A rehabilitation service lends powered hands to people going back to manual work. It needs two right-hand prostheses, both worked by the wearer's muscle signals. One is a complete hand with its forearm socket, for people amputated below the elbow. The other is a partial-hand prosthesis with five powered digits, for people who have kept their palm and wrist.

Whatever touches the limb is made to a scan of the wearer. Complete hands come back knocked and dirty and go out on another wearer's forearm, so the hand must come off it with hand tools. One damaged finger must be replaceable in the service's own workshop. A blow on a finger must not break it.

The wearer must be able to turn the complete hand at the wrist, and to set its thumb against the fingertips or the side of the index finger. Both must stay as set. A heavy bag must hang on closed fingers without draining the battery.

Both devices charge from any USB-C charger. While one is plugged in, nothing may move and the skin must be disconnected from it.

| Need | Target or limit |
|---|---|
| Volume | 300 of each a year |
| Mass with battery | complete hand and forearm 900 g; partial hand 400 g |
| Complete hand, wrist to fingertip | 210 mm at most |
| Complete hand, across the knuckles | 85 mm at most |
| Wrist diameter, to match the forearms | 50 mm |
| Carried on closed fingers, complete hand | 15 kg |
| Pinch, two fingers against thumb, complete hand | 25 N |
| Held at one fingertip | complete 1 kg; partial 0.5 kg |
| Open fingertip pushed back | 50 N |
| Full opening, unloaded | 2.5 s |
| Setting range, complete hand | wrist 280°; thumb 60° |
| Forced against the end of that range | wrist 5 N m; thumb 3 N m |
| Wearer's own wrist in the partial hand | 80° of bending |
| Rain and splashes, complete hand and forearm | IP54 |

# The design

**What the loads ask of a finger**

The bag sets the drive. 15 kg is 147 N. If only two fingers catch the handle, and it lies as far out as the middle joint, 45 mm from the knuckle, each knuckle holds 147 / 2 × 0.045 = 3.3 N m with the current off. Moving the finger takes far less. So I want a gear that cannot be driven backwards, and something that gives way above 3.3 N m when the finger is knocked.

A spur train would waste less of the motor's power, but needs a separate brake in every finger. I take a single-start worm. With module 0.6 on a 6.8 mm pitch diameter its lead angle is 5°, so friction in the thread and on the thrust faces locks it. The price is an efficiency of about 0.25, gearhead included.

The clutch is a tolerance ring between the bronze wheel and its hub, slipping at 3.5 N m. That puts 3.5 / 0.0096 = 365 N on a tooth, and a harder blow folds the finger.

**Where five motors go**

The complete hand has an empty palm; the partial hand's palm is full of the wearer's own. That splits the two layouts.

In the complete hand a 10 mm motor, 32 mm long, with its worm and bearings takes 47 mm, more than the 45 mm between the finger's joints. The four finger motors therefore lie in the palm, tilted 30°, at 18 mm spacing. The thumb is longer and carries its own.

In the partial hand each digit must hold its drive. An 8 mm motor, 22 mm long, ends 28 mm from the knuckle, ahead of the middle joint at 36 mm. All five digits are one module. The thumb's sits on a milled bracket.

The torques follow:

- Complete hand: 4 mN m at stall × 56 × 32 × 0.25 = 1.8 N m, and 15,000 / (56 × 32) rpm = 50°/s.
- Partial hand: 1.5 mN m × 80 × 25 × 0.25 = 0.75 N m, and 45°/s. Its clutch slips at 1.6 N m.

The gearheads are too small to take worm thrust. Each worm floats on the motor shaft and runs in a bronze bearing at both ends. At 1.8 N m the thrust is 190 N, or 28 MPa on the worm's 4.2 mm shoulder.

**The middle joint**

A second motor in each finger has no room, so a link from the fixed knuckle part bends the outer segment: 100° while the knuckle of the complete hand turns 90°. This makes the fingertip's effective lever longer, about 140 mm with the finger open. One tip then gives 1.8 / 0.14 = 13 N.

Pushing an open tip back with 50 N, 40 mm from the middle joint, pulls the link with 650 N, because it passes only 3.1 mm from that joint. I cut link and spine from hard-rolled stainless strip, 1.2 and 2 mm thick.

**Wrist and thumb that stay put**

Two electrodes give two signals, and opening and closing use both. A powered wrist would need a sixth drive and another way to command it. The wearer's other hand can turn the wrist, so I use friction.

15 kg in the palm, 22 mm off the wrist's axis, twists it with 3.2 N m. A wave spring presses two acetal faces with 540 N. At a friction coefficient of 0.2 and mean radii of 17.5 and 15.6 mm they hold 3.6 N m. A pin ends the travel after 320°, so the cable through the centre cannot wind up.

The thumb's swing works the same way. Disc springs press two phenolic faces with 500 N and, at a coefficient of 0.3 and a mean radius of 6.6 mm, hold 2 N m over 70°.

The hand joins its forearm by a three-lug bayonet, turned 60° and locked by two screws.

**Limb, shells and processes**

Limb shapes differ and the volume is 300, so tooling for hard shells would not pay its way. All covers and shells are printed in PA12 powder, those of the partial hand painted, with metal inserts where a screw holds in the plastic.

Socket and liner are silicone, pressed round a core taken from the scan. The liner is open under the wrist and slit along the cuff, so it peels off its core and lets the hand in.

Highly loaded blocks, frames and carriers are milled from 7075 aluminium, with cutter radii in their slots. Wheels are bronze, turned and hobbed. Worms are hardened stainless.

**Wiring and charging**

The complete hand has a 1,200 mAh pack in the forearm, the partial hand 450 mAh in the cuff, both 7.4 V. An eight-wire trunk runs through the 9.6 mm bore of the wrist, gripped by a rubber disc so that twist does not reach the plug. In the partial hand it crosses the wrist under a ribbed silicone bridge, with a loop that pays out.

Charger voltage itself switches the drives off and opens relays in the electrodes' wires.

The knuckles stay open, so a foam bulkhead round the motor cans closes off the palm's electronics. An O-ring, a thumb boot, a hatch gasket and sealant do the rest.

**Assembly and service**

Each finger is built complete, then slid into a channel of the aluminium chassis and held by two screws. The palm cover and the thumb go on before the fingers; foam, control board, boot and back cover follow.

To change a finger, the back cover comes off, the motor is unplugged, and a key reaches the two screws through wells in the palm cover. The cover's seam then needs new sealant. To change the hand, the forearm hatch is opened, the trunk unplugged, and the bayonet released.

The partial hand is worse. Its digits are screwed on from behind their frame, so the frame must come out, and the bonded thumb cowl has to be lifted first.

**Check against the brief**

- Mass: estimated at 790 and 360 g against 900 and 400, 1,150 g together. Met on estimate; to be weighed.
- Size: about 185 mm long against 210, 75 mm across the knuckles against 85, 50 mm at the wrist as asked. Met.
- 15 kg: 3.3 N m against 3.5 on two fingers. Not yet met: 6 % in hand is enough only at rest. One finger alone slips if the load lies beyond 24 mm. A swinging bag can use that 6 % up and fall, so the clutch must slip later. The torque is to be worked out from the bag's swing and the ring's scatter; teeth, bearings and links then take more in a blow, and are to be rechecked. The ring's slip torque, the worm's lock, the wrist's friction and the socket's hold on the limb are to be tested.
- Pinch: 2 × 12.9 = 25.7 N with the fingers open, their weakest position. The locked thumb holds it with 25.7 × 0.104 = 2.7 N m against 3.5. Not shown: 3 % in hand, at stall, is less than the doubt in the assumed efficiency. That is to be measured on a finished drive; below 0.244 the motor must be stronger or its gearhead's ratio higher.
- One fingertip: 13 N against 9.8, and 0.75 / 0.09 = 8 N against 4.9. Met.
- Open tip pushed back with 50 N: met by the complete hand's link, at 610 MPa in strip of about 1,400. The finger also tips about the rear end of its foot, where the front M2 screw carries about 550 N; to be tested. In the partial hand the two links are compressed with 270 N each. At 0.8 mm a free one would buckle near 105 N, and carrier and cover leave it 0.45 mm to bow. So the links are 1.4 mm thick, which alone would give 105 × 1.75³ = 563 N. Their ends, 7.5 and 9 mm of the 36 mm length, are milled down to 0.8 mm to clear the stay screws and the hood; as a stepped strut, pushed along its middle, each link would then hold about 320 N, 18 % more than it must. But it is thicker outward only, so the push runs (1.4 − 0.8) / 2 = 0.3 mm beside the belly's middle, and at 270 N a free link would bow about 0.8 mm. After 0.45 mm it leans on the cover, which must hold it with about 3 N. The thin ends then bear about 440 MPa, so the nickel silver must be hard-rolled. Met on paper only with the cover's support; to be tested.
- Blow on a finger: not yet met. Toward the palm the clutch lets it fold. Sideways, or back against its open stop, nothing gives way; to be tested. The complete hand's link is at its limit with 50 × 1,400 / 610 = 115 N on an open tip, the partial hand's links with 50 × 320 / 270 = 59 N. Each finger's mount must yield before that, both ways, and spring back; how far is to be worked out, the covers must leave room for it, and the grip gets softer.
- Opening: 1.8 and 2.0 s against 2.5. Met.
- Setting ranges: 320° against 280°, and 70° against 60°. Met. In the model's geometry the thumb, swung 6° from its inner stop, meets the tips of index and middle finger; near the outer stop it shuts on the side of the bent index finger. Whether wrist and thumb stay as set in use is to be tested.
- End stops: 5 N m puts 260 N on the wrist's 3 mm pin and bends it to 200 MPa; 3 N m puts 430 N on the thumb's, 325 MPa. Both pins are hardened: met by the pins. The wrist's 5 N m also passes through the bayonet's two M2 screws, 125 N each, into printed PA12; to be tested.
- Wearer's wrist: 95° allowed against 80°. Met in geometry; comfort to be tested.
- IP54: to be tested. The partial hand is not sealed to that level.
- Hand off its forearm, finger changed: met for the complete hand. A partial-hand digit can be changed, but slowly.
- Charging lock-out: laid down in the wiring, but the boards are still drawn bare. Its latch and relays must be placed on them, then tested.
- Any USB-C charger: not shown. The port is planned for 5 V and 0.5 A, which each can give. The charge boards still need a step-up charging circuit for the 7.4 V packs, and 5.1 kΩ from each CC pin to ground so that the charger switches on.

The friction joints depend on coefficients that wear and grease will change, so both can be reset by their nut or screw. Running time per charge is still to be measured.

The stronger clutch, the yielding mounts and the charge boards' circuits are not in the model that follows. Neither device is released without its mounts and its charging circuit with the lock-out, nor the complete hand without the clutch.

design.py (build123d, millimetres) builds the pieces and their assembly, and ends with product, the parts list, where each made piece names the folder of its shop programs. Its other words: bodies: what moves as one, the first standing still; joins: how the copies of a body hold; joints: a tree, each at 0 in the pose drawn; stops: copies that meet at the end of a range; loops: pins that close a linkage; couples: gears, screws, belts and cables; order: each copy with the way it comes from, and how far; show: about six seconds of the product at work; stands: false if it is held, hung or bolted down; mounted: what a wall, door or bench holds; slings: cloth or cord fast to two bodies; bends: pressed aside as the other moves; in_place: wound, tied or threaded where it sits; carries: the load of its use; yearly: how many are made in a year; spec: the ratings, loads, sizes and flows of such a product; turn: leaves its place by turning; drives: what moves each axis; tools: tool points with their payload; harnesses: wires and cables with their ends, holds and runs, cut to length. Part 1 of 4:

FILE: design.py
"""Two right-hand myoelectric prostheses: a black hand on its forearm socket, and five blue digits on a palm shell with a cuff."""
import math
from bisect import bisect
from collections import namedtuple
from functools import cache, partial
from itertools import accumulate

from build123d import *


# Each device has its frame at the wrist: X to the fingertips, Y to the thumb's side, Z out of the back of the hand.
ARM = Pos(94.5, 54, 38.2) * Rot(0, 0, -15.2) * Rot(0, -0.4, 0) * Rot(84, 0, 0)
PALM = Pos(-70, -50, 36) * Rot(0, 0, -26) * Rot(0, -3, 0) * Rot(63, 0, 0)
WRIST_BEND = 9.5
CUFF = PALM * Rot(0, WRIST_BEND, 0)

# Worm drives, greased; lead angles of 5 and 4.8 degrees and plain thrust faces lock them
# The wheels are throated: hobbed through a little short of depth, then plunged in the middle by a hob of the worm's size, which hollows the flanks to the worm.
# On a line of 2.2 mm (black) or 1.8 (blue) the bronze bears 380 or 470 MPa at rated torque, and 630 or 690 at stall. The throat is a shallow one
Gear = namedtuple("Gear", "module teeth worm_d width outside throat")
KNUCKLE_GEAR, DIGIT_GEAR = Gear(0.6, 32, 6.8, 5, 20.7, 0.18), Gear(0.5, 25, 6, 4.4, 13.7, 0.14)
KNUCKLE_CENTRES, DIGIT_CENTRES = ((gear.module * gear.teeth + gear.worm_d) / 2 for gear in (KNUCKLE_GEAR, DIGIT_GEAR))
PRESSURE_ANGLE, BACKLASH, WHEEL_CHAMFER = 25, 0.04, 0.3
WORM_L, WORM_NOSE, WORM_NOSE_D, WORM_CHAMFER = 7, 0.7, 4.2, 0.6
SHAFT_D, SHAFT_FLAT, SHAFT_FROM, SHAFT_FLOAT = 2, 0.7, -9, 0.03
# A worm runs in a bronze bush at each end, and floats on the motor's shaft by more than their play: the gearhead gives torque only, and the bushes bear 10 MPa at most
TailBush = namedtuple("TailBush", "seat back journal_end")
MOTOR_BUSH, DIGIT_BUSH = TailBush(-5.8, -8.5, -6.7), TailBush(-4.8, -5.8, -5.7)
WORM_CHAMBER, THRUST_D, MOTOR_BOSS, BOSS_RECESS = 8.5, 4.5, 1.5, 1.6
BEARING_D, BEARING_BORE, BEARING_GRIP, BEARING_FLANGE_D, BEARING_FLANGE_T = 5, 3, 0.03, 6, 0.6  # 190 N of thrust press the flange with 28 MPa
BEARING_AT, SEAT_END = WORM_L / 2 + WORM_NOSE, 7
SEAT_AT, WORM_END = BEARING_AT + BEARING_FLANGE_T, SEAT_END - 0.3
# Dowels are ground PIN_GRIP over size to grip their seats, and the holes that run on them are reamed RUN over size; turned journals are PLAY under size.
# A running bore that is hard-anodised has COAT more, of which the coat takes 0.025: every pivot is finished with 0.035 to 0.045 of play.
PIN_D, PIN_GRIP, RUN, PLAY, COAT = 2, 0.015, 0.05, 0.04, 0.03

KNUCKLES = {"index": (94, 27, 2.5), "middle": (96, 9, 2.5), "ring": (96, -9, 2.5), "little": (95, -27, 1.5)}
FIST, KNUCKLE_RANGE = 88, 90
KNUCKLE_R, AXLE_D, AXLE_L = 12.3, 3, 12
# Slip clutch: the wheel sits on a bronze hub by a tolerance ring, which lets a knocked digit fold at 3.5 N m. The hub, 7 long with its spigot, is the bearing
HUB_D, HUB_SPIGOT_D, SLIP_RING_T, SLIP_RING_W, HUB_SCREW_R, HUB_SCREW_ANGLES = 12, 4.5, 0.5, 4.5, 4.4, (45, 135, 225, 315)
MOTOR_TILT = 30
MOTOR_D, MOTOR_L, MOTOR_FACE = 10, 32, -MOTOR_BUSH.back
SLEEVE_FROM, SLEEVE_TO, SLEEVE_TOP, BLOCK_FLOOR, SET_SCREW_AT = -22, -12.8, -5, -19, -19.6
PLATE_Y, LINK_Y, SPINE_Y, LUG_Y, LUG_FILLET = (-6.2, -4.4), (-4.3, -3.1), (-3, -1), (4.1, 6.1), 2.15
WORM_Y = SPINE_Y[1] + KNUCKLE_GEAR.width / 2
FOOT_DROP, FOOT_FROM, FOOT_Y, FOOT_THREADS, FOOT_SCREWS = 10.5, -34.5, (-4.8, 0), (8, 4), [(-30.5, -2.4), (-25.5, -2.4)]
GUARD_FROM, GUARD_TOP = MOTOR_BUSH.back, -15  # a trough between the worm and what the hand holds, and the cradle of the motor bush
FINGER_BAR = {"joint": (45, 0), "crank": (5.5, 45), "rocker": (5, -40), "open": 8}  # link pins as radius and angle
# The link carries 13 times the fingertip's force, 650 N when the clutch slips or with 50 N against the open stop: 610 MPa in hard-rolled strip of 1,400.
# Its crank pin is riveted to the plate, so that shoulder and head take the tilt: 110 MPa on the journal, 90 on the shank
CRANK_D, CRANK_SHANK, CRANK_HEAD, CRANK_EYE_R = 5, 4, 5, 3.7
LINK_PIN_D, LINK_PIN_L = 2.5, 10  # bronze like the crank pin, and held in both cheeks of the core: 220 MPa under the link, 190 of bending
KNUCKLE_SLOT, FINGER_SLOT, CORE_W, MIDDLE_AXLE_D, MIDDLE_R, AXLE_THREAD = 12.8, 11.2, 10.8, 4, 4.8, 4.6
FIRST_ROWS = [(3, -8.2, 8.2, -11.3, 11.3, 4), (13, -7.8, 7.8, -8.6, 9.9, 4.5), (25, -7.4, 7.4, -7, 8.2, 5), (45, -7.1, 7.1, -4.8, 5, 5), (47.6, -7.1, 7.1, -4, 4.2, 5), (49.2, -7, 7, -2.4, 2.5, 5), (49.8, -6.9, 6.9, -1, 1, 5)]
OUTER_ROWS = [(1, -7.2, 7.2, -8, 5, 4), (12, -7.8, 7.8, -10, 5.4, 3.4), (22, -8, 8, -11, 4.4, 2.8), (31, -7.8, 7.8, -13.5, 1.6, 2.4), (38, -7, 7, -15.5, -2.2, 2.2), (42, -5.4, 5.4, -15.4, -5.6, 2.1), (44.2, -3.2, 3.2, -14.2, -8.6, 2), (45, -0.8, 0.8, -12.4, -11, 2)]
TIP_EDGE = [(28.5, 10), (26.5, -8, 3), (19, -7.5, 2), (17.5, -20), (50, -20), (50, 10)]

# Black thumb: swing axis along X, flexion axis THUMB_DROP from it
SWING_AT, SWING, SWING_RANGE = (26, 13.5, -5.5), 6, 70
THUMB_DROP, THUMB_OPEN, THUMB_RANGE, THUMB_SHIFT = 14, 19, (2, 68), -0.8
YOKE_FROM, YOKE_TO, YOKE_W, YOKE_H, FLANGE_D, FLANGE_T, FLANGE_RELIEF = -15.7, 12.9, 7, 5.6, 16, 2.4, (10, 0.3)
# Three disc springs, 3 high when free, drop into the 3.5 between swing plate and post, the first with its rim on the plate. The swing screw threads them and presses them 0.8 mm:
# 500 N on two phenolic faces hold 2 N m, and 0.1 mm of wear costs an eighth, which the screw takes up
SWING_WASHER_T, SWING_PLATE_T, SWING_SPRINGS, SWING_PIN_D, SWING_JOURNAL, SWING_THREAD, SWING_PITCH = 0.8, 1.2, 2.2, 4, 4, 6, 0.75
STOP_R, STOP_ANGLE, STOP_SLOT_W, PLATE_KEY_R, PLATE_KEY_ANGLE = 7, 125, 3.3, 9.2, 145
THUMB_TURN = Pos(0, THUMB_SHIFT, 0) * Rot(0, 0, 180)
# A tang of the block runs beside the motor as the thumb's bone: at 40 N, where the clutch slips, it has 45 MPa and the nylon on it 6, and the shell stays clear of the motor
BONE_END, BONE_T, BONE_TOP, BONE_FILLET, BONE_RELIEF, THUMB_SCREWS, THUMB_SCREW_Y = 40, 4, -8, 2, 0.5, [(18, -17), (36, -17)], 7.4
THUMB_CLIP, THUMB_LEAD_D = (1, -8, -1.5), 1.9
THUMB_ROWS = [(12, -9.6, 7.4, -22.4, 2, 6), (22, -10.6, 8.2, -22.6, 0.5, 4.5), (32, -11, 8.6, -23, -2.5, 2.8), (46, -11, 8.6, -23.5, -4.5, 2.5), (66, -11, 8.6, -24.5, -7.5, 2.5), (87, -11.4, 9, -25, -5.5, 2.3), (97, -9.6, 7.2, -23, -6.5, 2.1), (102, -6, 3.6, -19.5, -10, 2), (104, -2.2, -0.2, -15.8, -13.8, 2)]
THUMB_RELIEF = [(17.5, 9), (17.5, -5.3, 1), (40, -5.3, 5), (43, -3.7), (43, 9)]  # lets the thumb lie along the palm's edge, so that it shuts on the index in the key grip
THUMB_SEAM = [(44.8, 0), (51.2, -30), (76, -30), (76, -23.6), (50, -20.3, 1.7), (45.6, 0)]
THUMB_PAD_EDGE = [(50, 0), (52, -14.5, 5), (68, -19.5, 30), (86, -23), (86, -32), (110, -32), (110, 0)]
BOOT_ROWS = [(2, 9, 24.5, -32, -4, 2.6), (5, 5.5, 27.5, -38.5, 0.5, 2.8), (9, 3.2, 28.8, -42, 2, (3.6, 2.9, 2.9, 2.9)), (20, 1.2, 31.5, -46, 4, (5, 2.9, 2.9, 2.9)), (32, 1, 34.5, -49, 4, (6, 3.2, 2.9, 2.7)),
             (42, 1.2, 35.6, -52.2, 2.5, (7, 3.6, 3, 2)), (45.4, 1.8, 34.6, -53.3, -1.5, (6, 3.4, 3, 2)), (47, 2.6, 30.4, -53.9, -15, (3.4, 3, 3, 2.6)), (49.5, 3.3, 29, -54.7, -24.5, 3),
             (56, 4.3, 28.1, -56.4, -30.6, 2.7), (64, 5.9, 27.5, -58.3, -35.6, 2.5)]
BOOT_LEANS = (0, 0.2, 0.1, 0, 0, -0.2, -0.6, -0.5, -0.1, 0, 0)  # where the boot faces along X, its inner rows stand back by so many walls
BOOT_WALL = 1.1  # neoprene of 30 Shore A: stretched to the open thumb or the side stop, it pulls back with 0.3 N m, against 1.8 of the drive and 2 of the swing
BOOT_FOLDS = [(2.6, [(13, -15), (18, -20.5), (28, -22), (34, -20)]), (2.4, [(22, -27.5), (27.5, -32), (36, -29.5), (41, -23)]), (-1.8, [(34, -15.5), (42, -17)]), (2.8, [(15.5, -27), (16, -36), (16.5, -41)]), (1.8, [(9, -24), (7, -40)]),
              (1.4, [(30, -44), (38, -39), (45, -32)])]  # height, and course seen from the side

# Black hand's skin; n by quarter: back and thumb side, back and little side, palm and little side, palm and thumb side
HAND_ROWS = [(0.2, -25, 25, -25, 25, 2), (12, -29, 26.5, -23, 27, (2.2, 2.3, 2.4, 2.2)), (25, -34, 30.5, -21, 28, (2.5, 2.6, 2.8, 2.4)), (45, -37.5, 35, -18, 26, (3, 3.2, 3.6, 2.6)),
             (60, -38, 36, -17, 23.5, (3.4, 3.8, 4.5, 3)), (75, -38, 36.7, -16.3, 21.5, (3.8, 5, 5, 3.2)), (88, -38, 36.5, -15.5, 19, (4.5, 6, 5, 3)), (99, -37, 36, -14, 16.6, (5, 6, 5, 3.2))]
HAND_WALL, HAND_SPLIT, SEAM = 1.8, -4, 0.3
SWELL_H, SWELL_SPAN, SWELL_TOP, SWELL_BLEND = 4, (10, 40), 2.5, (4.5, 8)
KNUCKLE_SEAM = [(81, -20), (76, 0), (70.5, 18), (70.5, 40)]
WRIST_CAP_EDGE = [(-2, 17), (20, 9, 10), (24.5, -1, 8), (20, -14, 10), (-2, -20)]
PANEL_EDGE = [(13, 15, 2), (30, 22, 40), (62, 20, 10), (66, -3, 60), (62, -25, 10), (32, -25, 40), (17, -19, 1), (22, -14, 10), (26.5, -1, 10), (21.5, 10.5, 10)]
EMBLEM_AT, EMBLEM_D = (9.5, -2), 12.4
DECK, DECK_T, WALL_FROM, WALL_TO, POST_FROM, POST_TO = -8, 3, 2, 9.5, 44.4, 50
FOOT_PAD, FOOT_FIT, SCREW_LANE = (60, 70.5, 1.2), 0.015, 6.6  # from, to and height of the lands between which the fingers' feet sit, and take side loads
COVER_SCREWS, KNUCKLE_COVER_SCREWS = [(53.5, 19.5), (53.5, -16.5), (23, -24)], [(78.5, 18.6), (78.5, -17.4)]
PALM_SEAL = (56.5, 59.5)  # a foam bulkhead round the motor cans; with the deck and a rib of the palm cover it shuts the electrics off from the open knuckles
COVER_SEAT, KNUCKLE_BOSS, TAB_T = -12.5, 13.5, 1.5
PALM_BOARD, PALM_BOARD_Z, PALM_BOARD_SCREWS, BOARD_T = (10.5, 50, -20, 21), 4, [(14.5, -16.5), (46.5, -16.5), (46.5, 18)], 1

# Friction wrist, along X: the spring's 540 N on two acetal faces hold 3.6 N m, against 3.2 from 15 kg in the palm; the nut stands clear of its shoulder, and sets it
WRIST_RANGE, WRIST_STOP_R, SPIGOT_D, SPIGOT_TO, CABLE_BORE, FRICTION_T, BUSH_GRIP = 320, 19.4, 14, 4, 9.6, 2, 0.1
COLLAR_D, COLLAR_FROM, COLLAR_TO, BUSH_D, JOURNAL_D, WRIST_THREAD, WRIST_BORE, NUT_AT = 45, -14, -2, 30, 26, 24, 12, -19
JOURNAL_END, JOURNAL_FLATS, FRICTION_D = -18, 24.4, 39.6
# The hand comes off its forearm: the collar is a bayonet on three lugs of the shell, and two screws lock it
BAYONET_D, BAYONET_GROOVE, BAYONET_LUGS, BAYONET_TURN, BAYONET_PLAY = 40, (-11.6, -6), (50, 170, 290), 60, 0.2
ROTOR_SCREW_R, ROTOR_SCREW_ANGLES = 10.5, (35, 125, 195)

# Forearm and socket
FOREARM_ROWS = [(-274, -20, 24, -32, 8, 2.3), (-262, -28, 33, -44, 19, 2.3), (-250, -32, 37, -51, 26, 2.3), (-232, -35, 40, -53, 33.5, 2.3), (-210, -35.5, 41, -50, 34.5, 2.3), (-185, -35.5, 40, -44, 34, 2.2),
                (-150, -35, 38.5, -39, 33.5, 2), (-100, -32, 34.5, -34.5, 32, 2), (-50, -29, 30, -29.5, 29, 2), (-0.2, -25, 25, -25, 25, 2)]
FOREARM_WALL, SOCKET_WALL = 2.5, 2.5
SOCKET_END = [(-168, -26, 29.5, -36, 27, 2.3), (-145, -22.5, 26, -29, 23, 2.4), (-132, -18, 21, -24, 16, 2.2), (-126, -13, 16, -20.5, 8.5, 2)]
# A cup in the shell beds the socket's end, and an umbrella nut holds it there: 15 kg pull the silicone round its rim with 1 MPa
CUP_FROM, CUP_WALL, CUP_SLOT, UMBRELLA_AT, UMBRELLA_D = -163, 2, (-16, 7.5), (1.5, -6), 18
SHELL_RIM = [(-163, -60), (-167, -35), (-181, -22), (-201, -19), (-223, -13), (-240, -3), (-251, 9), (-253, 20), (-251, 40)]
SOCKET_RIM = [(-172, -60), (-176, -39), (-186, -34), (-203, -34), (-225, -31), (-243, -23), (-256, -12), (-263, -1), (-265, 12), (-260, 40)]
FOREARM_SCREWS = [(-199, -11), (-247, 60), (-199, 191), (-247, 120)]  # along X, and round it from +Y
# Where its rim is cut back on the palm side, a lip of the shell presses into the narrowed socket; the whole rim is bedded in silicone sealant, which shuts the battery bay
RIM_LIP, RIM_LIP_SQUEEZE = (-190, -160), 0.2
# The electrodes lie flush in the socket's tapering wall, which gives with them as far as their pads
ELECTRODE, ELECTRODE_GRIP, SOCKET_TAPER, ELECTRODE_GIVE = (27, 18, 9.5), 0.4, 9, 1
ARM_ELECTRODES = [Pos(-155, y, -3) * Rot(0, 0, -side * SOCKET_TAPER) * Rot(-side * 90, 0, 0) for y, side in ((24.4, 1), (-20.9, -1))]
ARM_PACK, ARM_PACK_AT = (52, 34, 12), (-86, 0, 3)
# The port panel is a hatch on a gasket; its key lies in a well, below any flat that the arm rests on
ARM_PORT, PORT_PANEL, PORT_WINDOW, PORT_SCREWS = Pos(-52, 0, -27) * Rot(180, 0, 0), (-41, 24, -18, 18), (-31, 14, -15, 15), [(-37.5, 0), (20.5, 0)]
PORT_SEAT, PORT_SCREW_SEAT, PORT_WALL, GASKET_W, GASKET_T, GASKET_ROOM, PORT_CLIP = -8.5, -4, 1.5, 3, 1.5, 1, (11, -6, -14.5)

# Charging port, in a frame on the skin with Z outward; the opening takes a USB-C plug
CHARGE_BOARD, CHARGE_BOARD_Z, CHARGE_BOARD_SCREWS = (-22, 8, -13, 13), -9.5, [(-11.5, -9.5), (4.5, 9.5)]
BEZEL_D, BUTTON_AT, BUTTON, USB_AT, USB = 20, -3.2, (5.5, 8.5), 3.2, (4.5, 9.4)
KEY_SEAT, KEY_TOP, KEY_GAP, KEY_SKIRT, SWITCH_H = -2.6, 2.2, 0.5, (8, 11), 2.5

DIGIT_KNUCKLES = {"index": (80, 23, 6), "middle": (83.5, 6, 8), "ring": (81.5, -11, 6.5), "little": (79.5, -28, 3)}
THUMB_KNUCKLE, THUMB_ROLL, THUMB_PITCH, THUMB_TWIST = (59.5, 12.5, -24), 174, -58, -9  # the twist on its bracket brings the thumb's tip onto the index's
DIGIT_BASES = {**{name: Pos(at) for name, at in DIGIT_KNUCKLES.items()}, "thumb": Pos(THUMB_KNUCKLE) * Rot(THUMB_ROLL, 0, 0) * Rot(0, THUMB_PITCH, 0) * Rot(THUMB_TWIST, 0, 0)}
DIGIT_BENDS = {"index": 8, "middle": 7, "ring": 8, "little": 3, "thumb": 9}
DIGIT_BAR = {"joint": (36, 6.5), "crank": (4, 243), "rocker": (3.85, 175), "open": 14}
DIGIT_MOTOR_D, DIGIT_MOTOR_L, DIGIT_MOTOR_FACE, DIGIT_SET_SCREW_AT = 8, 22, 0.1 - DIGIT_BUSH.back, 10
DIGIT_MOTOR_TAIL = (4.6, 2)  # across and along the end cap's flats; the leads leave there, and go down the bore ahead of the can
CARRIER_W, CARRIER_FLOOR, BASE_W, BASE_BACK, BASE_SLOT_END, BASE_SCREWS = 10, 3, 6.8, -11.5, -7.9, (1.9, -2.5)
# Slip clutch: the wheel sits by a tolerance ring on a hub that two spring pins key to the base, and lets a knocked digit fold at 1.6 N m, 19 N at its tip.
# It may turn all round, as each link has a pin of its own in a rib of the base; the digit needs no homing after
DIGIT_HUB_D, DIGIT_RING_W, HUB_PIN_D, HUB_PIN_L, HUB_PINS = 7, 4, 1.5, 6, [(2.2, 0), (-2.2, 0)]
BASE_RIB_AT, BASE_RIB_R, BASE_RIB_TAIL, BASE_PIN_Y = 4.1, 1.5, (-6.5, -2.6, 1.3), (2.4, 6.4)
DIGIT_LINK_Y, SIDE_PLATE_Y, DIGIT_CORE_T, CROSS_TUBE_D, CROSS_TUBES = (5.1, 5.9), (6.1, 7.6), 4, 3, (0, 6)
LINK_ENDS, BELLY_Y = (7.5, 9), 6.5  # hard-rolled strip; between its thin ends a link is thicker outward, and with 270 N it leans on the cover
DIGIT_COVER = (7.5, 31, 15.8, -1, 15.9)  # from, to, width, bottom, top
DIGIT_PAD, DIGIT_PAD_AT = (13, 8, 1), (16.2, 0, -1.6)
DIGIT_END_ROWS = [(-4.5, -7.2, 7.2, -8, 6.2, (4, 4, 8, 8)), (1, -7.6, 7.6, -8, 7.4, (4.5, 4.5, 8, 8)), (6, -7.6, 7.6, -7, 6.8, (4, 4, 7, 7)), (11, -7.3, 7.3, -7.4, 5.4, 3.2), (17, -7.1, 7.1, -9, 3.4, 2.5), (23, -6, 6, -9.4, 0.8, 2.2), (26.5, -4, 4, -8.2, -1.6, 2), (28, -2.2, 2.2, -6.9, -3.3, 2), (28.5, -0.7, 0.7, -5.8, -4.6, 2)]
HOOD_RIM_W, HOOD_RIM_Y = 1.4, 7.9  # the raised rim round each side plate
DIGIT_TIP_EDGE = [(8, 12), (7.6, 3.8), (10.6, 2, 2), (10.6, -2.2, 2), (8, -4), (8, -14), (35, -14), (35, 12)]
FRAME_BACK, FRAME_FRONT, FRAME_FLOOR, FRAME_TOP, FRAME_SCREWS = 62.5, 67.5, -2.5, 14, (-19.5, -2.5)
# The frame's back lies on a bulkhead of the shell, and two stay screws hold its top there: 50 N on the backs of the fingertips pull each with 160 N
STAY_SCREWS, STAY_INSERT, BULKHEADS, BULKHEAD_TOP = [(-19.5, 10.5), (14.5, 10.5)], 5, [(-24, -6), (9, 24)], 13.6
# The thumb's bracket lies in a channel of the frame, which takes side loads; 50 N on the open thumb's tip bend it to 140 MPa and pull its lower screw with 520 N
BRACKET_T, BRACKET_W, BRACKET_R, BRACKET_LET, BRACKET_FIT, BRACKET_SCREWS, BRACKET_TOP = 5, 9, 3.5, 1, 0.015, (24, 28.7), -31
DIGIT_BOARD, DIGIT_BOARD_SCREWS = (32, 68, -20, 20), [(65, -11), (65, 10.5)]

# Blue palm shell, wrist cap and bridge
PALM_ROWS = [(8, -28, 27.5, -23, 19, (2.4, 2.15, 3, 2.1)), (20, -30, 31.5, -24.5, 21, (2.45, 2.3, 2.8, 2.4)), (38, -33, 35, -22, 23, (2.6, 2.6, 2.9, 2.6)), (55, -36, 35, -14, 24.5, (3, 2.6, 3.6, 2.7)), (72, -37.5, 33.5, -6.5, 26, (3.6, 2.6, 6, 2.7)), (82, -37.5, 32.5, -3, 26.4, (4.4, 2.6, 6, 3)), (92, -37, 32, 0, 25.5, (4.6, 2.6, 6, 3))]
BLUE_WALL, LINER_WALL = 2, 2.8
PALM_LINER_END = [(32, -29, 31, -19.5, 11.2, (3.4, 3.4, 2.5, 2.5)), (44, -28, 29, -9, 10.8, 2.6), (52, -24, 24, -3.5, 10, 2.5), (56, -16, 16, -1, 8, 2.2)]
# A cup of the shell beds the liner's end, and takes the stump's load round the board, which lies clear above it
PALM_CUP = [(21, -33, 36, -28, 23, 2.5), (26, -33, 36, -27, 18, 2.6), (32, -33, 36, -24, 13.4, (3.2, 3.2, 2.7, 2.7)), (44, -30.2, 31.2, -11.6, 12.9, 2.6), (52, -26.6, 26.6, -5.8, 12.1, 2.5), (58, -17, 17, -2.2, 9.2, 2.2)]
PALM_RIM = [(13, 40), (13, 10, 8), (19, 1.5, 8), (34.5, -0.5, 0.5), (25, -6, 20), (16, -13, 1), (19, -40)]
PALM_FRONT = [(86.5, 45), (86.5, 17, 2), (92, 14.5, 1), (90, 11, 2), (90, -1, 2), (88, -4, 2), (88, -18, 2), (86, -21, 2), (86, -45)]
PALM_SCREWS = [(21, 24), (26, -20), (23.5, 141), (24.5, 209)]
CAP_ROWS = [(8.5, -11, 11, 7, 24.8, 2.6), (14, -18.5, 18.5, 6, 25, 2.1), (24, -16.5, 16.5, 11, 25, 2.1), (32, -11, 11, 16.5, 24.6, 2.1), (35.5, -6, 6, 19, 24.2, 2.1), (37, -2, 2, 20.5, 23.6, 2)]
CAP_SCREWS = [(16.5, 18), (16.5, 162)]
BRIDGE_FROM, BRIDGE_TO, BRIDGE_AXIS, BRIDGE_R, BRIDGE_RIBS = -3, 8.5, 11, 10.5, 4

# Blue cuff: the forearm's outline, and the upper shell with its battery pod
# Toward the wrist the section fills out on the little finger's side: the liner's last whole ring is 130 round, for a slim wrist, and its slit opens from there
CUFF_ROWS = [(-150, -34, 39.5, -39, 17, 2.2, -9.5), (-128, -34, 38, -38.5, 19.5, 2.2, -9), (-100, -34, 35.5, -37, 20.5, 2.2, -8), (-60, -34, 28.5, -29, 19.5, (2.45, 2, 2.5, 2), -5),
             (-25, -34, 23, -25, 17, (2.9, 1.8, 3.3, 1.5), -4.5), (-5, -29, 22.5, -22, 16.5, (2.7, 2, 3.3, 1.7), -1.5)]
POD_ROWS = [*CUFF_ROWS[:2], (-120, -34, 37.5, -38, 22, (2, 2, 2.2, 2.2), -9), (-116, -34, 37, -38, 32, (1.55, 1.8, 2.2, 2.2), -9), (-110, -34, 36.5, -38, 38.5, (1.75, 2.1, 2.2, 2.2), -8.5),
            (-100, -34, 35.5, -37, 39.5, (2.15, 2.4, 2.2, 2.2), -8), (-60, -34, 28.5, -29, 37, (2.7, 2.3, 2.5, 2), -5),
            (-42, -34, 25.5, -27, 34, (2.8, 2.1, 2.95, 1.7), -4.8), (-33, -34, 24, -26, 29, (2.55, 1.85, 3.2, 1.55), -4.7), (-24, -34, 23, -25, 22, (2.4, 1.65, 3.3, 1.5), -4.5), (-5, -29, 22.5, -22, 21, (2.15, 1.6, 3.3, 1.7), -1.5)]
CUFF_RIM = [(-150, 14), (-124, 8), (-92, 2), (-59, 0), (-30, 1), (-21, 4), (-12, 9), (-3, 15)]
CUFF_END = [(-97, 41), (-116, 32), (-126, 25.5), (-133.5, 13), (-138.5, -2), (-141, -16), (-134, -28), (-116, -38)]
LOWER_RIM = [(-104, -60), (-103, -28, 6), (-58, -18, 100), (-28, -13, 4), (-26, -60)]
CUFF_SCREWS, LOWER_SCREWS = [(-122.5, 51), (-73, 25), (-16, 42), (-124, 140), (-73, 160), (-12.5, 109)], [(-95, -75), (-95, -120), (-38, -90)]
CUFF_PORT = Pos(-44, -3, 34.4)
CUFF_PACK, CUFF_PACK_AT = (38, 25, 9), (-86.5, -1, 28.9)
CUFF_ELECTRODE_SPOTS = [(-96, 56), (-67, 250)]  # over the extensors and, opposite them, the flexors
LEAD_GROOVE_AT, LEAD_GROOVE_W, LEAD_GROOVE_DEPTH, BLISTER_WALL = -84, 2.6, 1.8, 1.5  # the flexor's lead is potted in a groove of the liner
STRAP_W, STRAP_T, LOOP_WIRE, LOOP_SPAN = 20, 0.8, 1.6, 6.4
LOOP = Pos(-74.3, 6.5, -5.1) * Rot(0, -11, -11) * Rot(-99, 0, 0) * Pos(0, 0, 24.1)


# ---- Sculpted bodies: rows of (x, y0, y1, z0, z1, fullness, height of the widest line)

def spelt(row):
    """A row with all its numbers: a fullness for each quarter, and its widest line."""
    if len(row) == 10:
        return row
    return (*row[:5], *(row[5] if isinstance(row[5], tuple) else [row[5]] * 4), row[6] if len(row) > 6 else (row[3] + row[4]) / 2)


def inset(rows, wall, steepest=1.7):
    """The rows of the surface that lies one wall further in."""
    rows = [spelt(r) for r in rows]
    near = [(rows[max(k - 1, 0)], rows[min(k + 1, len(rows) - 1)]) for k in range(len(rows))]
    return [(r[0], *(r[i] + wall * min(math.hypot(1, (b[i] - a[i]) / (b[0] - a[0])), steepest) * (1 if i % 2 else -1) for i in range(1, 5)), *r[5:]) for r, (a, b) in zip(rows, near)]


def even(rows, count):
    """Rows at even steps, on curves that pass through the given ones and never overshoot them."""
    rows = [spelt(r) for r in rows]
    steps = [math.hypot(b[0] - a[0], max(abs(v - u) for u, v in zip(a[1:5], b[1:5]))) for a, b in zip(rows, rows[1:])]
    rates = [[(v - u) / h for u, v in zip(a, b)] for a, b, h in zip(rows, rows[1:], steps)]
    slopes = [rates[0], *([2 * p * q / (p + q) if p * q > 0 else 0 for p, q in zip(a, b)] for a, b in zip(rates, rates[1:])), rates[-1]]
    out = []
    for i in range(count):
        s, k = i * sum(steps) / (count - 1), 0
        while k < len(steps) - 1 and s > steps[k]:
            s, k = s - steps[k], k + 1
        t, h = s / steps[k], steps[k]
        out.append(tuple((1 + 2 * t) * (1 - t) ** 2 * a + t * (1 - t) ** 2 * h * p + t * t * (3 - 2 * t) * b + t * t * (t - 1) * h * q for a, b, p, q in zip(rows[k], rows[k + 1], slopes[k], slopes[k + 1])))
    return out


def rim_point(row, angle):
    """The point of a row's outline at that angle from +Y."""
    x, y0, y1, z0, z1, *fullness, mid = row
    c, s, n = math.cos(math.radians(angle)), math.sin(math.radians(angle)), fullness[int(angle % 360 // 90)]
    r = (abs(c / ((y1 - y0) / 2)) ** n + abs(s / (z1 - mid if s > 0 else mid - z0)) ** n) ** (-1 / n)
    return Vector(x, (y0 + y1) / 2 + r * c, mid + r * s)


def outline(row, shape=None, steps=12):
    """A row's outline, in an upper and a lower half; shape moves its points into folds or ridges."""
    edges, centre = [], Vector(row[0], (row[1] + row[2]) / 2, row[-1])
    for start, way in ((0, 1), (180, -1)):
        fine = [rim_point(row, start + k) for k in range(181)]
        run = [0, *accumulate((b - a).length for a, b in zip(fine, fine[1:]))]
        spots = [(bisect(run, s := run[-1] * k / steps) - 1, s) for k in range(1, steps)]
        points = [fine[0], *(fine[i] + (fine[i + 1] - fine[i]) * ((s - run[i]) / (run[i + 1] - run[i])) for i, s in spots), fine[-1]]
        if shape:
            points = [shape(p, (p - centre).normalized()) for p in points]
        edges.append(Edge.make_spline(points, [Vector(0, 0, w * run[-1] / steps) for w in (way, -way)], parameters=list(range(steps + 1)), scale=False))
    return Wire(edges)


def skin(rows, wall=0.0, past=(0, 0), count=20, shape=None, points=12, steepest=1.7):
    """The smooth solid through the rows, or the room one wall inside it, whose ends are moved outward by past."""
    rows = inset(rows, wall, steepest)
    rows = [(rows[0][0] - past[0], *rows[0][1:]), *rows[1:-1], (rows[-1][0] + past[1], *rows[-1][1:])]
    return Solid.make_loft([outline(r, shape, points) for r in even(rows, count)])


def on_skin(rows, x, angle):
    """A place on the skin, with Z outward."""
    fine = even(rows, 600)
    k = bisect([r[0] for r in fine], x)
    along = rim_point(fine[k + 1], angle) - rim_point(fine[k - 1], angle)
    return Plane(rim_point(fine[k], angle), along, (rim_point(fine[k], angle + 1) - rim_point(fine[k], angle - 1)).cross(along)).location


# ---- Sketches and features

def polar(radius, angle, about=(0, 0)):
    return (about[0] + radius * math.cos(math.radians(angle)), about[1] + radius * math.sin(math.radians(angle)))


def figure(corners):
    """A face through the corners (u, v), or (u, v, radius) for a rounded one."""
    edges, ends = [], []
    for before, corner, after in zip(corners[-1:] + corners[:-1], corners, corners[1:] + corners[:1]):
        p = Vector(*corner[:2])
        if len(corner) == 2:
            ends.append((p, p))
            continue
        a, b = (Vector(*before[:2]) - p).normalized(), (Vector(*after[:2]) - p).normalized()
        half = math.acos(a.dot(b)) / 2
        ends.append((p + a * corner[2] / math.tan(half), p + b * corner[2] / math.tan(half)))
        edges.append(Edge.make_three_point_arc(ends[-1][0], p + (a + b).normalized() * corner[2] * (1 / math.sin(half) - 1), ends[-1][1]))
    edges += [Edge.make_line(a[1], b[0]) for a, b in zip(ends, ends[1:] + ends[:1])]
    face = Face(Wire(edges))
    return face if face.normal_at().Z > 0 else -face


def curved(points, *corners):
    """A face bounded by a smooth curve through the points and closed over the corners."""
    rest = [points[-1], *corners, points[0]]
    return Face(Wire([Edge.make_spline([Vector(*p) for p in points]), *(Edge.make_line(a, b) for a, b in zip(rest, rest[1:]))]))


def chain(*circles):
    """Circles (u, v, radius), each joined to the next by their tangents."""
    with BuildSketch() as sketch:
        for u, v, r in circles:
            with Locations((u, v)):
                Circle(r)
        for (u, v, r), (s, t, q) in zip(circles, circles[1:]):
            way, spread = math.degrees(math.atan2(t - v, s - u)), math.degrees(math.acos((r - q) / math.hypot(s - u, t - v)))
            add(figure([polar(r, way - spread, (u, v)), polar(q, way - spread, (s, t)), polar(q, way + spread, (s, t)), polar(r, way + spread, (u, v))]))
    return sketch.sketch.face()


def oblong(u0, u1, v0, v1, radius=0.0):
    return figure([(u, v, radius) if radius else (u, v) for u, v in ((u0, v0), (u1, v0), (u1, v1), (u0, v1))])


def across(face, y0, y1):
    """A side view (x, z), extruded along Y."""
    return Solid.extrude(Plane.XZ.offset(-y0) * face, (0, y1 - y0, 0))


def upright(face, z0, z1):
    """A plan (x, y), extruded along Z."""
    return Solid.extrude(Plane.XY.offset(z0) * face, (0, 0, z1 - z0))


def lengthwise(face, x0, x1):
    """An end view (y, z), extruded along X."""
    return Solid.extrude(Plane.YZ.offset(x0) * face, (x1 - x0, 0, 0))


def rod(d, start, end):
    way = Vector(end) - Vector(start)
    return Solid.make_cylinder(d / 2, way.length, Plane(start, z_dir=way))


def cross_hole(d, at, y0=-12, y1=12):
    return rod(d, (at[0], y0, at[1]), (at[0], y1, at[1]))


def post(d, at, z0, z1):
    return rod(d, (*at, z0), (*at, z1))


def turned(*profile):
    """A profile of (diameter, z), revolved about Z."""
    return Solid.revolve(Plane.XZ * figure([(d / 2, z) for d, z in profile]), 360, Axis.Z)


HEADS = {1.6: (3.6, 1, 3), 2: (4.48, 1.24, 4.48), 3: (6.72, 1.86, 6.72)}  # countersunk heads: across the whole cone, deep, and across the rim; ISO 7046 M1.6, ISO 10642


def countersunk(d, clear, depth):
    """A hole for a countersunk screw whose head ends at z = 0."""
    head = HEADS[d][0]
    return turned((0, 1.5), (head + 0.1, 1.5), (head + 0.1, 0.05), (clear, (clear - head) / 2), (clear, -depth), (0, -depth))


def cut(*shapes):
    for shape in shapes:
        add(shape, mode=Mode.SUBTRACT, clean=False)


def keep(shape):
    add(shape, mode=Mode.INTERSECT, clean=False)


def facing(at, way):
    """A place whose Z points that way."""
    return Plane(at, z_dir=way).location


ALONG_X, TO_THUMB, TO_LITTLE, DOWN = Plane.YZ.location, Rot(-90, 0, 0), Rot(90, 0, 0), Rot(180, 0, 0)


def pinned(place, at, y):
    """A pin along Y that starts at y."""
    return place * Pos(at[0], y, at[1]) * TO_THUMB


# ---- Linkage and gearing

def link_pins(bar):
    """The link's two pins with the finger open."""
    return polar(*bar["crank"]), polar(bar["rocker"][0], bar["rocker"][1] - bar["open"], bar["joint"])


def link_length(bar):
    return math.dist(*link_pins(bar))


def four_bar(bar, bend):
    """Places of first segment, outer segment and link in the knuckle's frame, with the knuckle bent so far."""
    (jx, jz), (rocker, rocker_angle), length = bar["joint"], bar["rocker"], link_length(bar)
    a = polar(bar["crank"][0], bar["crank"][1] + bend)
    span = math.dist(a, (jx, jz))
    side = math.copysign(1, math.sin(math.radians(bar["crank"][1])))
    angle = math.degrees(math.atan2(a[1] - jz, a[0] - jx) + side * math.acos((span**2 + rocker**2 - length**2) / (2 * span * rocker)))
    b, first = polar(rocker, angle, (jx, jz)), Rot(0, bend, 0)
    return first, first * Pos(jx, 0, jz) * Rot(0, rocker_angle - angle, 0), first * Pos(a[0], 0, a[1]) * Rot(0, -math.degrees(math.atan2(b[1] - a[1], b[0] - a[0])), 0)


def meshed(drive, wheel, teeth):
    """The drive's place, turned until the worm's groove takes a tooth of the wheel."""
    seen = Plane(wheel.inverse() * drive)
    angle = math.atan2(seen.origin.Z, seen.origin.X)
    return drive * Rot(0, 0, math.degrees(angle) * teeth * seen.z_dir.dot(Vector(-math.sin(angle), 0, math.cos(angle))))


def throat(gear):
    """The worm's distance from the wheel's axis, and the radius of the hollow in the wheel's rim."""
    return (gear.module * gear.teeth + gear.worm_d) / 2, gear.worm_d / 2 - gear.module


def throat_half(gear):
    return math.sqrt(gear.throat * (gear.worm_d - gear.throat))


def tooth_gap(gear, level):
    """The section, at that level along the wheel's axis, that the hob sweeps out as the two roll together."""
    m, pitch, centres, worm = gear.module, gear.module * gear.teeth / 2, throat(gear)[0], gear.worm_d / 2
    wrap = max(-throat_half(gear), min(level, throat_half(gear)))
    root = centres - math.sqrt((worm + 1.25 * m) ** 2 - wrap**2)
    radii = [root + (gear.outside / 2 + 0.1 - root) * share for share in (0.02, 0.25, 0.5, 0.75, 1)]

    def reach(r, roll, side):
        below = centres - r * math.cos(roll)
        half = (math.pi * m / 2 + BACKLASH) / 2 - (math.hypot(below, wrap) - worm) * math.tan(math.radians(PRESSURE_ANGLE))
        middle = m / 2 * (math.atan2(wrap, below) + (level - wrap) / worm)
        return math.degrees(side * roll + (half - side * (r * math.sin(roll) - middle)) / pitch)

    a, b = ([Vector(*polar(r, side * max(reach(r, math.acos(root / r) * k / 60, side) for k in range(-60, 61))), level) for r in radii] for side in (-1, 1))
    return Wire([Edge.make_spline(a, parameters=[0, 1, 2, 3, 4]), Edge.make_line(a[-1], b[-1]), Edge.make_spline(b[::-1], parameters=[0, 1, 2, 3, 4]), Edge.make_line(b[0], a[0])])


def toothed(gear):
    """A right-handed throated worm wheel about Y, with a tooth on +X."""
    half, edge = gear.width / 2, gear.outside - 2 * WHEEL_CHAMFER
    blank = turned((0, -half), (edge, -half), (gear.outside, WHEEL_CHAMFER - half), (gear.outside, half - WHEEL_CHAMFER), (edge, half), (0, half)) - Solid.make_torus(*throat(gear))
    gap = Solid.make_loft([tooth_gap(gear, (half + 0.1) * k / 4) for k in range(-4, 5)])
    return blank.cut(*[Rot(0, 0, (k + 0.5) * 360 / gear.teeth) * gap for k in range(gear.teeth)]).solid().rotate(Axis.X, 90)


# ---- Pieces that all drives share; a drive's Z runs from the motor through the worm, and its X points at the wheel

def shaft_section(play):
    """The motor shaft with its flat."""
    r, flat = SHAFT_D / 2 + play, SHAFT_FLAT + play
    half = math.sqrt(r * r - flat * flat)
    return Face(Wire([Edge.make_three_point_arc((flat, half), (-r, 0), (flat, -half)), Edge.make_line((flat, -half), (flat, half))]))


WORM_SHOULDER, WORM_JOURNAL_D = BEARING_AT - PLAY, BEARING_BORE - PLAY
WORM_JOURNAL = [(WORM_JOURNAL_D - 0.3, WORM_END), (WORM_JOURNAL_D, WORM_END - 0.3), (WORM_JOURNAL_D, WORM_SHOULDER), (WORM_NOSE_D, WORM_SHOULDER), (WORM_NOSE_D, WORM_L / 2)]


def tail_journal(bush):
    return [(WORM_JOURNAL_D - 0.3, bush.journal_end), (WORM_JOURNAL_D, bush.journal_end + 0.3), (WORM_JOURNAL_D, -WORM_L / 2)]


def threaded(gear, bush):
    pitch, lead = gear.worm_d / 2, math.pi * gear.module
    root, tip = pitch - 1.25 * gear.module, pitch + gear.module
    gap = lambda r: lead / 4 + (r - pitch) * math.tan(math.radians(PRESSURE_ANGLE))
    section = Plane.XZ * figure([(root, -gap(root)), (tip + 0.1, -gap(tip + 0.1)), (tip + 0.1, gap(tip + 0.1)), (root, gap(root))])
    groove = Solid.sweep(section, Edge.make_helix(lead, lead, pitch), is_frenet=True)
    with BuildPart() as worm:
        Cylinder(tip, WORM_L, rotation=(0, 0, 40))
        chamfer(worm.edges().filter_by(GeomType.CIRCLE), WORM_CHAMFER)
        cut(*[Pos(0, 0, k * lead) * groove for k in range(-3, 3)])
        add(turned((0, WORM_L / 2), *WORM_JOURNAL[::-1], (0, WORM_END)))
        add(turned((0, bush.journal_end), *tail_journal(bush), (0, -WORM_L / 2)))
        cut(upright(shaft_section(SHAFT_FLOAT), SHAFT_FROM, SEAT_END))
    return worm.part


def make_worm():
    return threaded(KNUCKLE_GEAR, MOTOR_BUSH)


def make_digit_worm():
    return threaded(DIGIT_GEAR, DIGIT_BUSH)


def tail_profile(bush):
    seat, nose = WORM_CHAMBER - 0.02, -WORM_L / 2 - PLAY
    return [(THRUST_D, nose), (THRUST_D, bush.seat), (seat - 0.4, bush.seat), (seat, bush.seat - 0.2), (seat, bush.back)]


def make_motor_bush():
    """It sits on the gearhead's boss, and is bonded into the block's cradle."""
    profile, step = tail_profile(MOTOR_BUSH), MOTOR_BUSH.back + BOSS_RECESS
    with BuildPart() as bush:
        add(turned((BEARING_BORE, profile[0][1]), *profile, (THRUST_D, MOTOR_BUSH.back), (THRUST_D, step), (BEARING_BORE, step)))
    return bush.part


def make_digit_bush():
    """Its rim lies on a shoulder of the carrier, clear of the motor: 260 N of thrust press that with 60 MPa when the clutch slips."""
    profile = tail_profile(DIGIT_BUSH)
    with BuildPart() as bush:
        add(turned((BEARING_BORE, profile[0][1]), *profile, (BEARING_BORE, DIGIT_BUSH.back)))
    return bush.part


BUSH_PROFILE = [(BEARING_D - 0.3, WORM_END), (BEARING_D + BEARING_GRIP, WORM_END - 0.3), (BEARING_D + BEARING_GRIP, SEAT_AT), (BEARING_FLANGE_D, SEAT_AT)]


def make_worm_bush():
    with BuildPart() as bush:
        add(turned((BEARING_BORE, WORM_END), *BUSH_PROFILE, (BEARING_FLANGE_D, BEARING_AT), (BEARING_BORE, BEARING_AT)))
    return bush.part


def gearmotor(d, length, face, boss=0.0, tail=None):
    with BuildPart() as motor:
        back = -face - length
        add(turned((0, back), (d - 0.4, back), (d - 0.4, back + 1), (d, back + 1), (d, -face), (0, -face)))
        if boss:
            add(post(THRUST_D - 0.02, (0, 0), -face, boss - face))
        cut(post(SHAFT_D + PLAY, (0, 0), SHAFT_FROM - 0.05, 0))
        if tail:
            cut(*[upright(oblong(-d, d, side * tail[0] / 2, side * d), back, back + tail[1]) for side in (1, -1)])
    return motor.part


def make_finger_motor():
    return gearmotor(MOTOR_D - 0.02, MOTOR_L, MOTOR_FACE, boss=MOTOR_BOSS)


def make_digit_motor():
    return gearmotor(DIGIT_MOTOR_D - 0.02, DIGIT_MOTOR_L, DIGIT_MOTOR_FACE, tail=DIGIT_MOTOR_TAIL)


def make_motor_shaft():
    with BuildPart() as shaft:
        add(post(SHAFT_D - 0.01, (0, 0), SHAFT_FROM, MOTOR_BUSH.journal_end))
        add(upright(shaft_section(-0.005), MOTOR_BUSH.journal_end, WORM_L / 2))
    return shaft.part


# ---- Black finger, about its knuckle axis Y

BLOCK_DRIVE = Plane((0, WORM_Y, -KNUCKLE_CENTRES), (0, 0, 1), (1, 0, 0)).location
SLEEVE_R = -BLOCK_FLOOR - KNUCKLE_CENTRES
HUB_SCREWS = [polar(HUB_SCREW_R, angle) for angle in HUB_SCREW_ANGLES]


def thumb_bone(more=0.0):
    """The thumb block's tang, in the block's frame."""
    end, root, floor, top = -BONE_END - 3 * more, SLEEVE_FROM - 2 * more, BLOCK_FLOOR - more, BONE_TOP + more
    side = figure([(SLEEVE_FROM, floor), (end, floor), (end, top), (root, top, BONE_FILLET), (root, SLEEVE_TOP), (SLEEVE_FROM + 1, SLEEVE_TOP), (SLEEVE_FROM, BONE_TOP)])
    return across(side, PLATE_Y[0] - more, PLATE_Y[0] + BONE_T + more)


def worm_block(foot):
    """Knuckle plate, motor sleeve, bearing nose and the axle's second lug in one piece."""
    y, z = WORM_Y, -KNUCKLE_CENTRES
    level, slot = Rot(0, -MOTOR_TILT, 0), upright(oblong(SLEEVE_TO, 6, PLATE_Y[1], LUG_Y[0], LUG_FILLET), SLEEVE_TOP, 1)
    with BuildPart() as block:
        add(cross_hole(2 * KNUCKLE_R, (0, 0), *PLATE_Y))
        add(across(figure([(SLEEVE_TO, BLOCK_FLOOR), (SEAT_END, BLOCK_FLOOR, 2), (SEAT_END, 0), (SLEEVE_TO, 0)]), *PLATE_Y))
        add(lengthwise(figure([(PLATE_Y[0], BLOCK_FLOOR), (y + SLEEVE_R, BLOCK_FLOOR, SLEEVE_R - 0.5), (y + SLEEVE_R, SLEEVE_TOP), (PLATE_Y[0], SLEEVE_TOP)]), SLEEVE_FROM, SLEEVE_TO))
        add(across(oblong(-17.4, SLEEVE_TO, SLEEVE_TOP, 0), PLATE_Y[0], LUG_Y[1]))
        add(across(oblong(SLEEVE_TO, 0, -3.6, 0), PLATE_Y[1], LUG_Y[1]) - slot)
        add(cross_hole(7.2, (0, 0), *LUG_Y))
        add(across(oblong(SLEEVE_TO, SEAT_AT, BLOCK_FLOOR, z - 3.8), PLATE_Y[1], y))
        add(across(figure([(SEAT_AT, BLOCK_FLOOR), (SEAT_END, BLOCK_FLOOR, 2), (SEAT_END, z + 3.3), (SEAT_AT, z + 3.3)]), PLATE_Y[1], LUG_Y[1]))
        add(across(oblong(GUARD_FROM, SEAT_AT, BLOCK_FLOOR, GUARD_TOP), PLATE_Y[1], LUG_Y[1]))
        add(across(oblong(SLEEVE_TO, MOTOR_BUSH.seat, BLOCK_FLOOR, z + MOTOR_D / 2), PLATE_Y[1], SPINE_Y[1] - 0.3))
        cut(rod(MOTOR_D, (SLEEVE_FROM, y, z), (-MOTOR_FACE, y, z)), rod(WORM_CHAMBER, (-MOTOR_FACE, y, z), (SEAT_AT, y, z)), rod(BEARING_D, (0, y, z), (9, y, z)), cross_hole(AXLE_D, (0, 0)), post(2, (SET_SCREW_AT, y), z, 0))
        if foot:
            sole = [tuple((level * Pos(x, 0, -FOOT_DROP)).position)[::2] for x in (FOOT_FROM, -19.9)]
            add(across(figure([*sole, (SLEEVE_FROM + 4, BLOCK_FLOOR + 0.4), (sole[0][0], BLOCK_FLOOR + 0.4)]), *FOOT_Y))
            add(across(oblong(SLEEVE_TO, -MOTOR_FACE, z + MOTOR_D / 2, SLEEVE_TOP), PLATE_Y[1], SPINE_Y[1] - 0.3))  # the open finger's spine lands on this ledge
            add(across(oblong(SLEEVE_TO, SLEEVE_TO + LUG_FILLET, SLEEVE_TOP, -3.6), PLATE_Y[1], 0) - slot)
            cut(*[level * post(2, at, -FOOT_DROP - 1, depth - FOOT_DROP) for at, depth in zip(FOOT_SCREWS, FOOT_THREADS)])
            cut(pinned(level, link_pins(FINGER_BAR)[0], 0) * turned(*rivet_head(CRANK_SHANK), (CRANK_SHANK, 0), (0, 0)))
        else:
            add(thumb_bone() - along(MOTOR_D + BONE_RELIEF, (y, z), -BONE_END, SLEEVE_FROM))
            cut(*[cross_hole(2, (-x, height), PLATE_Y[0], y) for x, height in THUMB_SCREWS])
    return block.part.clean()


def make_knuckle_block():
    return worm_block(foot=True)


def make_thumb_block():
    return worm_block(foot=False)


HUB_HALF, HUB_END, WHEEL_BORE_D = KNUCKLE_GEAR.width / 2, SPINE_Y[0] - WORM_Y, HUB_D + 2 * SLIP_RING_T

HUB_PROFILE = [(HUB_SPIGOT_D - 0.62, HUB_END), (HUB_SPIGOT_D - 0.02, HUB_END + 0.3), (HUB_SPIGOT_D - 0.02, -HUB_HALF), (HUB_D, -HUB_HALF), (HUB_D, HUB_HALF - 0.25), (HUB_D - 0.5, HUB_HALF)]


def make_knuckle_wheel():
    with BuildPart() as wheel:
        add(toothed(KNUCKLE_GEAR))
        cut(cross_hole(WHEEL_BORE_D, (0, 0)))
    return wheel.part


def make_wheel_hub():
    """About Z, from the middle of its wheel."""
    with BuildPart() as hub:
        add(turned((AXLE_D + RUN, HUB_PROFILE[0][1]), *HUB_PROFILE, (AXLE_D + RUN, HUB_PROFILE[-1][1])))
        cut(*[post(1.6, at, -HUB_HALF, HUB_HALF) for at in HUB_SCREWS])
    return hub.part


def hub_seat(y):
    """The holes for a hub's spigot and screws, with the heads at y."""
    side = TO_THUMB if y > 0 else TO_LITTLE
    return [cross_hole(HUB_SPIGOT_D, (0, 0)), *(Pos(x, y, z) * side * countersunk(1.6, 1.7, 4) for x, z in HUB_SCREWS)]


def make_finger_spine():
    length = FINGER_BAR["joint"][0]
    heel = [tuple((Rot(0, MOTOR_TILT, 0) * Pos(x, 0, SLEEVE_TOP)).position)[::2] for x in (-13, -6)]
    with BuildPart() as spine:
        with BuildSketch(Plane.XZ.offset(-SPINE_Y[1])):
            Circle(KNUCKLE_R)
            add(figure([*heel, (6, 1.8), (14, 1.8), (14, 14), (-14, 14)]), mode=Mode.INTERSECT)
            Circle(9)
            add(figure([(6, 1.8), (13.5, 1.8, 6), (21, -1.3, 6), (length, -1), (length, 3.5), (6, 7.9)]))
            with Locations((length, 0)):
                Circle(3.5)
        extrude(amount=SPINE_Y[1] - SPINE_Y[0])
        cut(cross_hole(MIDDLE_AXLE_D, FINGER_BAR["joint"]), *hub_seat(SPINE_Y[0]))
    return spine.part


def make_finger_link():
    length = link_length(FINGER_BAR)
    with BuildPart() as link:
        with BuildSketch(Plane.XZ.offset(-LINK_Y[1])) as side:
            add(chain((0, 1, 2.5), (16, 2.2, 2.2), (length - 8, -1.2, 1.5), (length - 4.2, -1.1, 1.5), (length, 0, 2.1)))
            Circle(CRANK_EYE_R)
            fillet([corner for corner in side.vertices() if corner.X > 0 and abs(math.hypot(corner.X, corner.Y) - CRANK_EYE_R) < 0.01], 1.5)
        extrude(amount=LINK_Y[1] - LINK_Y[0])
        cut(cross_hole(CRANK_D, (0, 0)), cross_hole(LINK_PIN_D + RUN, (length, 0)))
    return link.part


CRANK_JOURNAL = [(CRANK_SHANK - 0.02, PLATE_Y[1]), (CRANK_D - PLAY, PLATE_Y[1]), (CRANK_D - PLAY, LINK_Y[1] - 0.1), (CRANK_D - PLAY - 0.2, LINK_Y[1])]


def rivet_head(shank):
    return [(0, PLATE_Y[0]), (CRANK_HEAD, PLATE_Y[0]), (shank, PLATE_Y[0] + (CRANK_HEAD - shank) / 2)]


def make_crank_pin():
    """A shoulder rivet about Z, as set: its tail fills a countersink in the knuckle plate."""
    with BuildPart() as pin:
        add(turned(*rivet_head(CRANK_JOURNAL[0][0]), *CRANK_JOURNAL, (0, LINK_Y[1])))
    return pin.part


def make_link_pin():
    return dowel(LINK_PIN_D, LINK_PIN_L)


CORE_SLOT_END = 9.6


def make_finger_core():
    pin = polar(*FINGER_BAR["rocker"])
    with BuildPart() as core:
        with BuildSketch(Plane.XZ):
            add(chain((0, 0, 3.5), (10.8, -7, 1.8)))
            add(chain((0, 0, 3.5), (19, -2.6, 1.8)))
            add(figure([(4, -2), (12.1, -8.2), (15.5, -3)]))
        extrude(amount=CORE_W / 2, both=True)
        cut(upright(oblong(-8, CORE_SLOT_END, LINK_Y[0] - 0.1, SPINE_Y[1] + 0.1, 1.6), -12, 8), cross_hole(MIDDLE_AXLE_D + COAT, (0, 0)), cross_hole(LINK_PIN_D, pin))
    return core.part


def tapped_axle(d, length, thread):
    with BuildPart() as axle:
        end = length / 2
        add(turned((thread, -end), (d - 0.6, -end), (d, 0.3 - end), (d, end - 0.3), (d - 0.6, end), (thread, end)))
    return axle.part


def make_middle_axle():
    return tapped_axle(MIDDLE_AXLE_D - PLAY, FINGER_SLOT, 2)


def knuckle_dome(more=0.0):
    """The rounded barrel of a first segment about its knuckle."""
    r, w = KNUCKLE_R + more, 8.7 + more
    return Solid.revolve(figure([(0, -w), (6, -w, 12), (r, 1.4 - w, 0.8), (r, w - 1.4, 0.8), (6, w, 12), (0, w)]), 360, Axis.Y).rotate(Axis.Y, 150)


def make_finger_cover():
    length = FINGER_BAR["joint"][0]
    with BuildPart() as cover:
        add(skin(FIRST_ROWS, count=26))
        add(knuckle_dome(), clean=False)
        cut(cross_hole(2 * KNUCKLE_R + 0.8, (0, 0), -KNUCKLE_SLOT / 2, KNUCKLE_SLOT / 2))
        with BuildSketch() as slot:
            add(figure([(0, 1.9), (14, 1.9), (23, -2.5), (23, -14), (0, -14)]))
            add(figure([(29.5, -9), (31.5, -2.5), (length - 4, 3.9), (length + 8, 3.9), (length + 8, -9)]))
            add(oblong(length - 1.5, length + 8, 0, 8))
        cut(*[across(face, -width / 2, width / 2) for face, width in zip(slot.faces().sort_by(Axis.X), (KNUCKLE_SLOT, FINGER_SLOT))])
        cut(across(figure([(5, 8.1), (length, 3.6), (length, -14), (5, -14)]), LINK_Y[0] - 0.3, SPINE_Y[1] + 0.1))
        cut(*[Pos(length, 0, 0) * side * Pos(0, 0, 7.1) * countersunk(2, 2.2, 2) for side in (TO_THUMB, TO_LITTLE)])
    return cover.part


def outer_skin():
    return skin(OUTER_ROWS, count=24)


PEG, PEG_W, PEG_Z, PEG_FROM, PEG_TO = Rot(0, 21, 0), 5, (2.9, 6.9), 21, 40


def tip_peg(start=PEG_FROM):
    """In its own frame, which is also the fingertip's."""
    return across(oblong(start, PEG_TO, *PEG_Z), -PEG_W / 2, PEG_W / 2)


def make_finger_end():
    with BuildPart() as end:
        add(outer_skin())
        cut(across(figure(TIP_EDGE), -12, 12), across(figure([(-2, 8), (3.5, 8), (3.5, 1.5), (13, -8), (13.5, -14), (-2, -14)]), -12, 12), cross_hole(2 * MIDDLE_R + 1, (0, 0)))
        add(PEG * tip_peg(), clean=False)
        cut(across(figure([(0, 3.7), (21, -0.9), (21, -4.6), (15, -4.6), (12, -9), (0, -9)]), -CORE_W / 2 - 0.1, CORE_W / 2 + 0.1))
    return end.part


def make_fingertip():
    with BuildPart() as tip:
        add(PEG.inverse() * outer_skin())
        keep(PEG.inverse() * across(figure(TIP_EDGE), -12, 12))
        cut(tip_peg())
    return tip.part


# ---- Black thumb

YOKE_CHEEK = THUMB_SHIFT - SPINE_Y[1]
STOP_SLOT = [STOP_ANGLE - SWING_RANGE / 2 + k * (SWING_RANGE / 2 - math.degrees((STOP_SLOT_W - AXLE_D - PIN_GRIP) / 2 / STOP_R)) for k in (-1, 0, 1)]


def make_thumb_yoke():
    half, low, axis, rear, front = YOKE_W / 2, THUMB_DROP - YOKE_H / 2, (0, THUMB_DROP), YOKE_FROM + FLANGE_T, YOKE_TO - FLANGE_T
    heel = [tuple((Rot(0, THUMB_RANGE[1], 0) * Pos(-SEAT_END, 0, z)).position)[::2] for z in (-6.8, -11)]  # the open thumb's block lands on this heel
    with BuildPart() as yoke:
        add([along(FLANGE_D, axis, YOKE_FROM, rear), along(FLANGE_D, axis, front, YOKE_TO)])
        with BuildSketch(Plane.YZ.offset(YOKE_FROM)):
            SlotArc(Edge.make_three_point_arc(*[polar(STOP_R, angle, axis) for angle in STOP_SLOT]), STOP_SLOT_W)
        extrude(amount=FLANGE_T, mode=Mode.SUBTRACT)
        add(across(oblong(rear, front, low, low + YOKE_H), -half, half))
        add(cross_hole(18, (0, 0), YOKE_CHEEK, half))
        add(across(figure([(heel[0][0], 0), (*heel[0], 1.6), heel[1], (rear, heel[1][1] + 0.5), (rear, low), (front, low), (front, 4), (8, -2)]), YOKE_CHEEK, half))
        cut(*hub_seat(half))
        for x, inward in ((YOKE_FROM, 1), (YOKE_TO, -1)):
            cut(*[along(d, axis, x, x + inward * depth) for d, depth in (FLANGE_RELIEF, (SWING_PIN_D + RUN + COAT, SWING_JOURNAL + 0.8), (SWING_PIN_D - 0.2, SWING_JOURNAL + 1.35))])
    return yoke.part.clean()
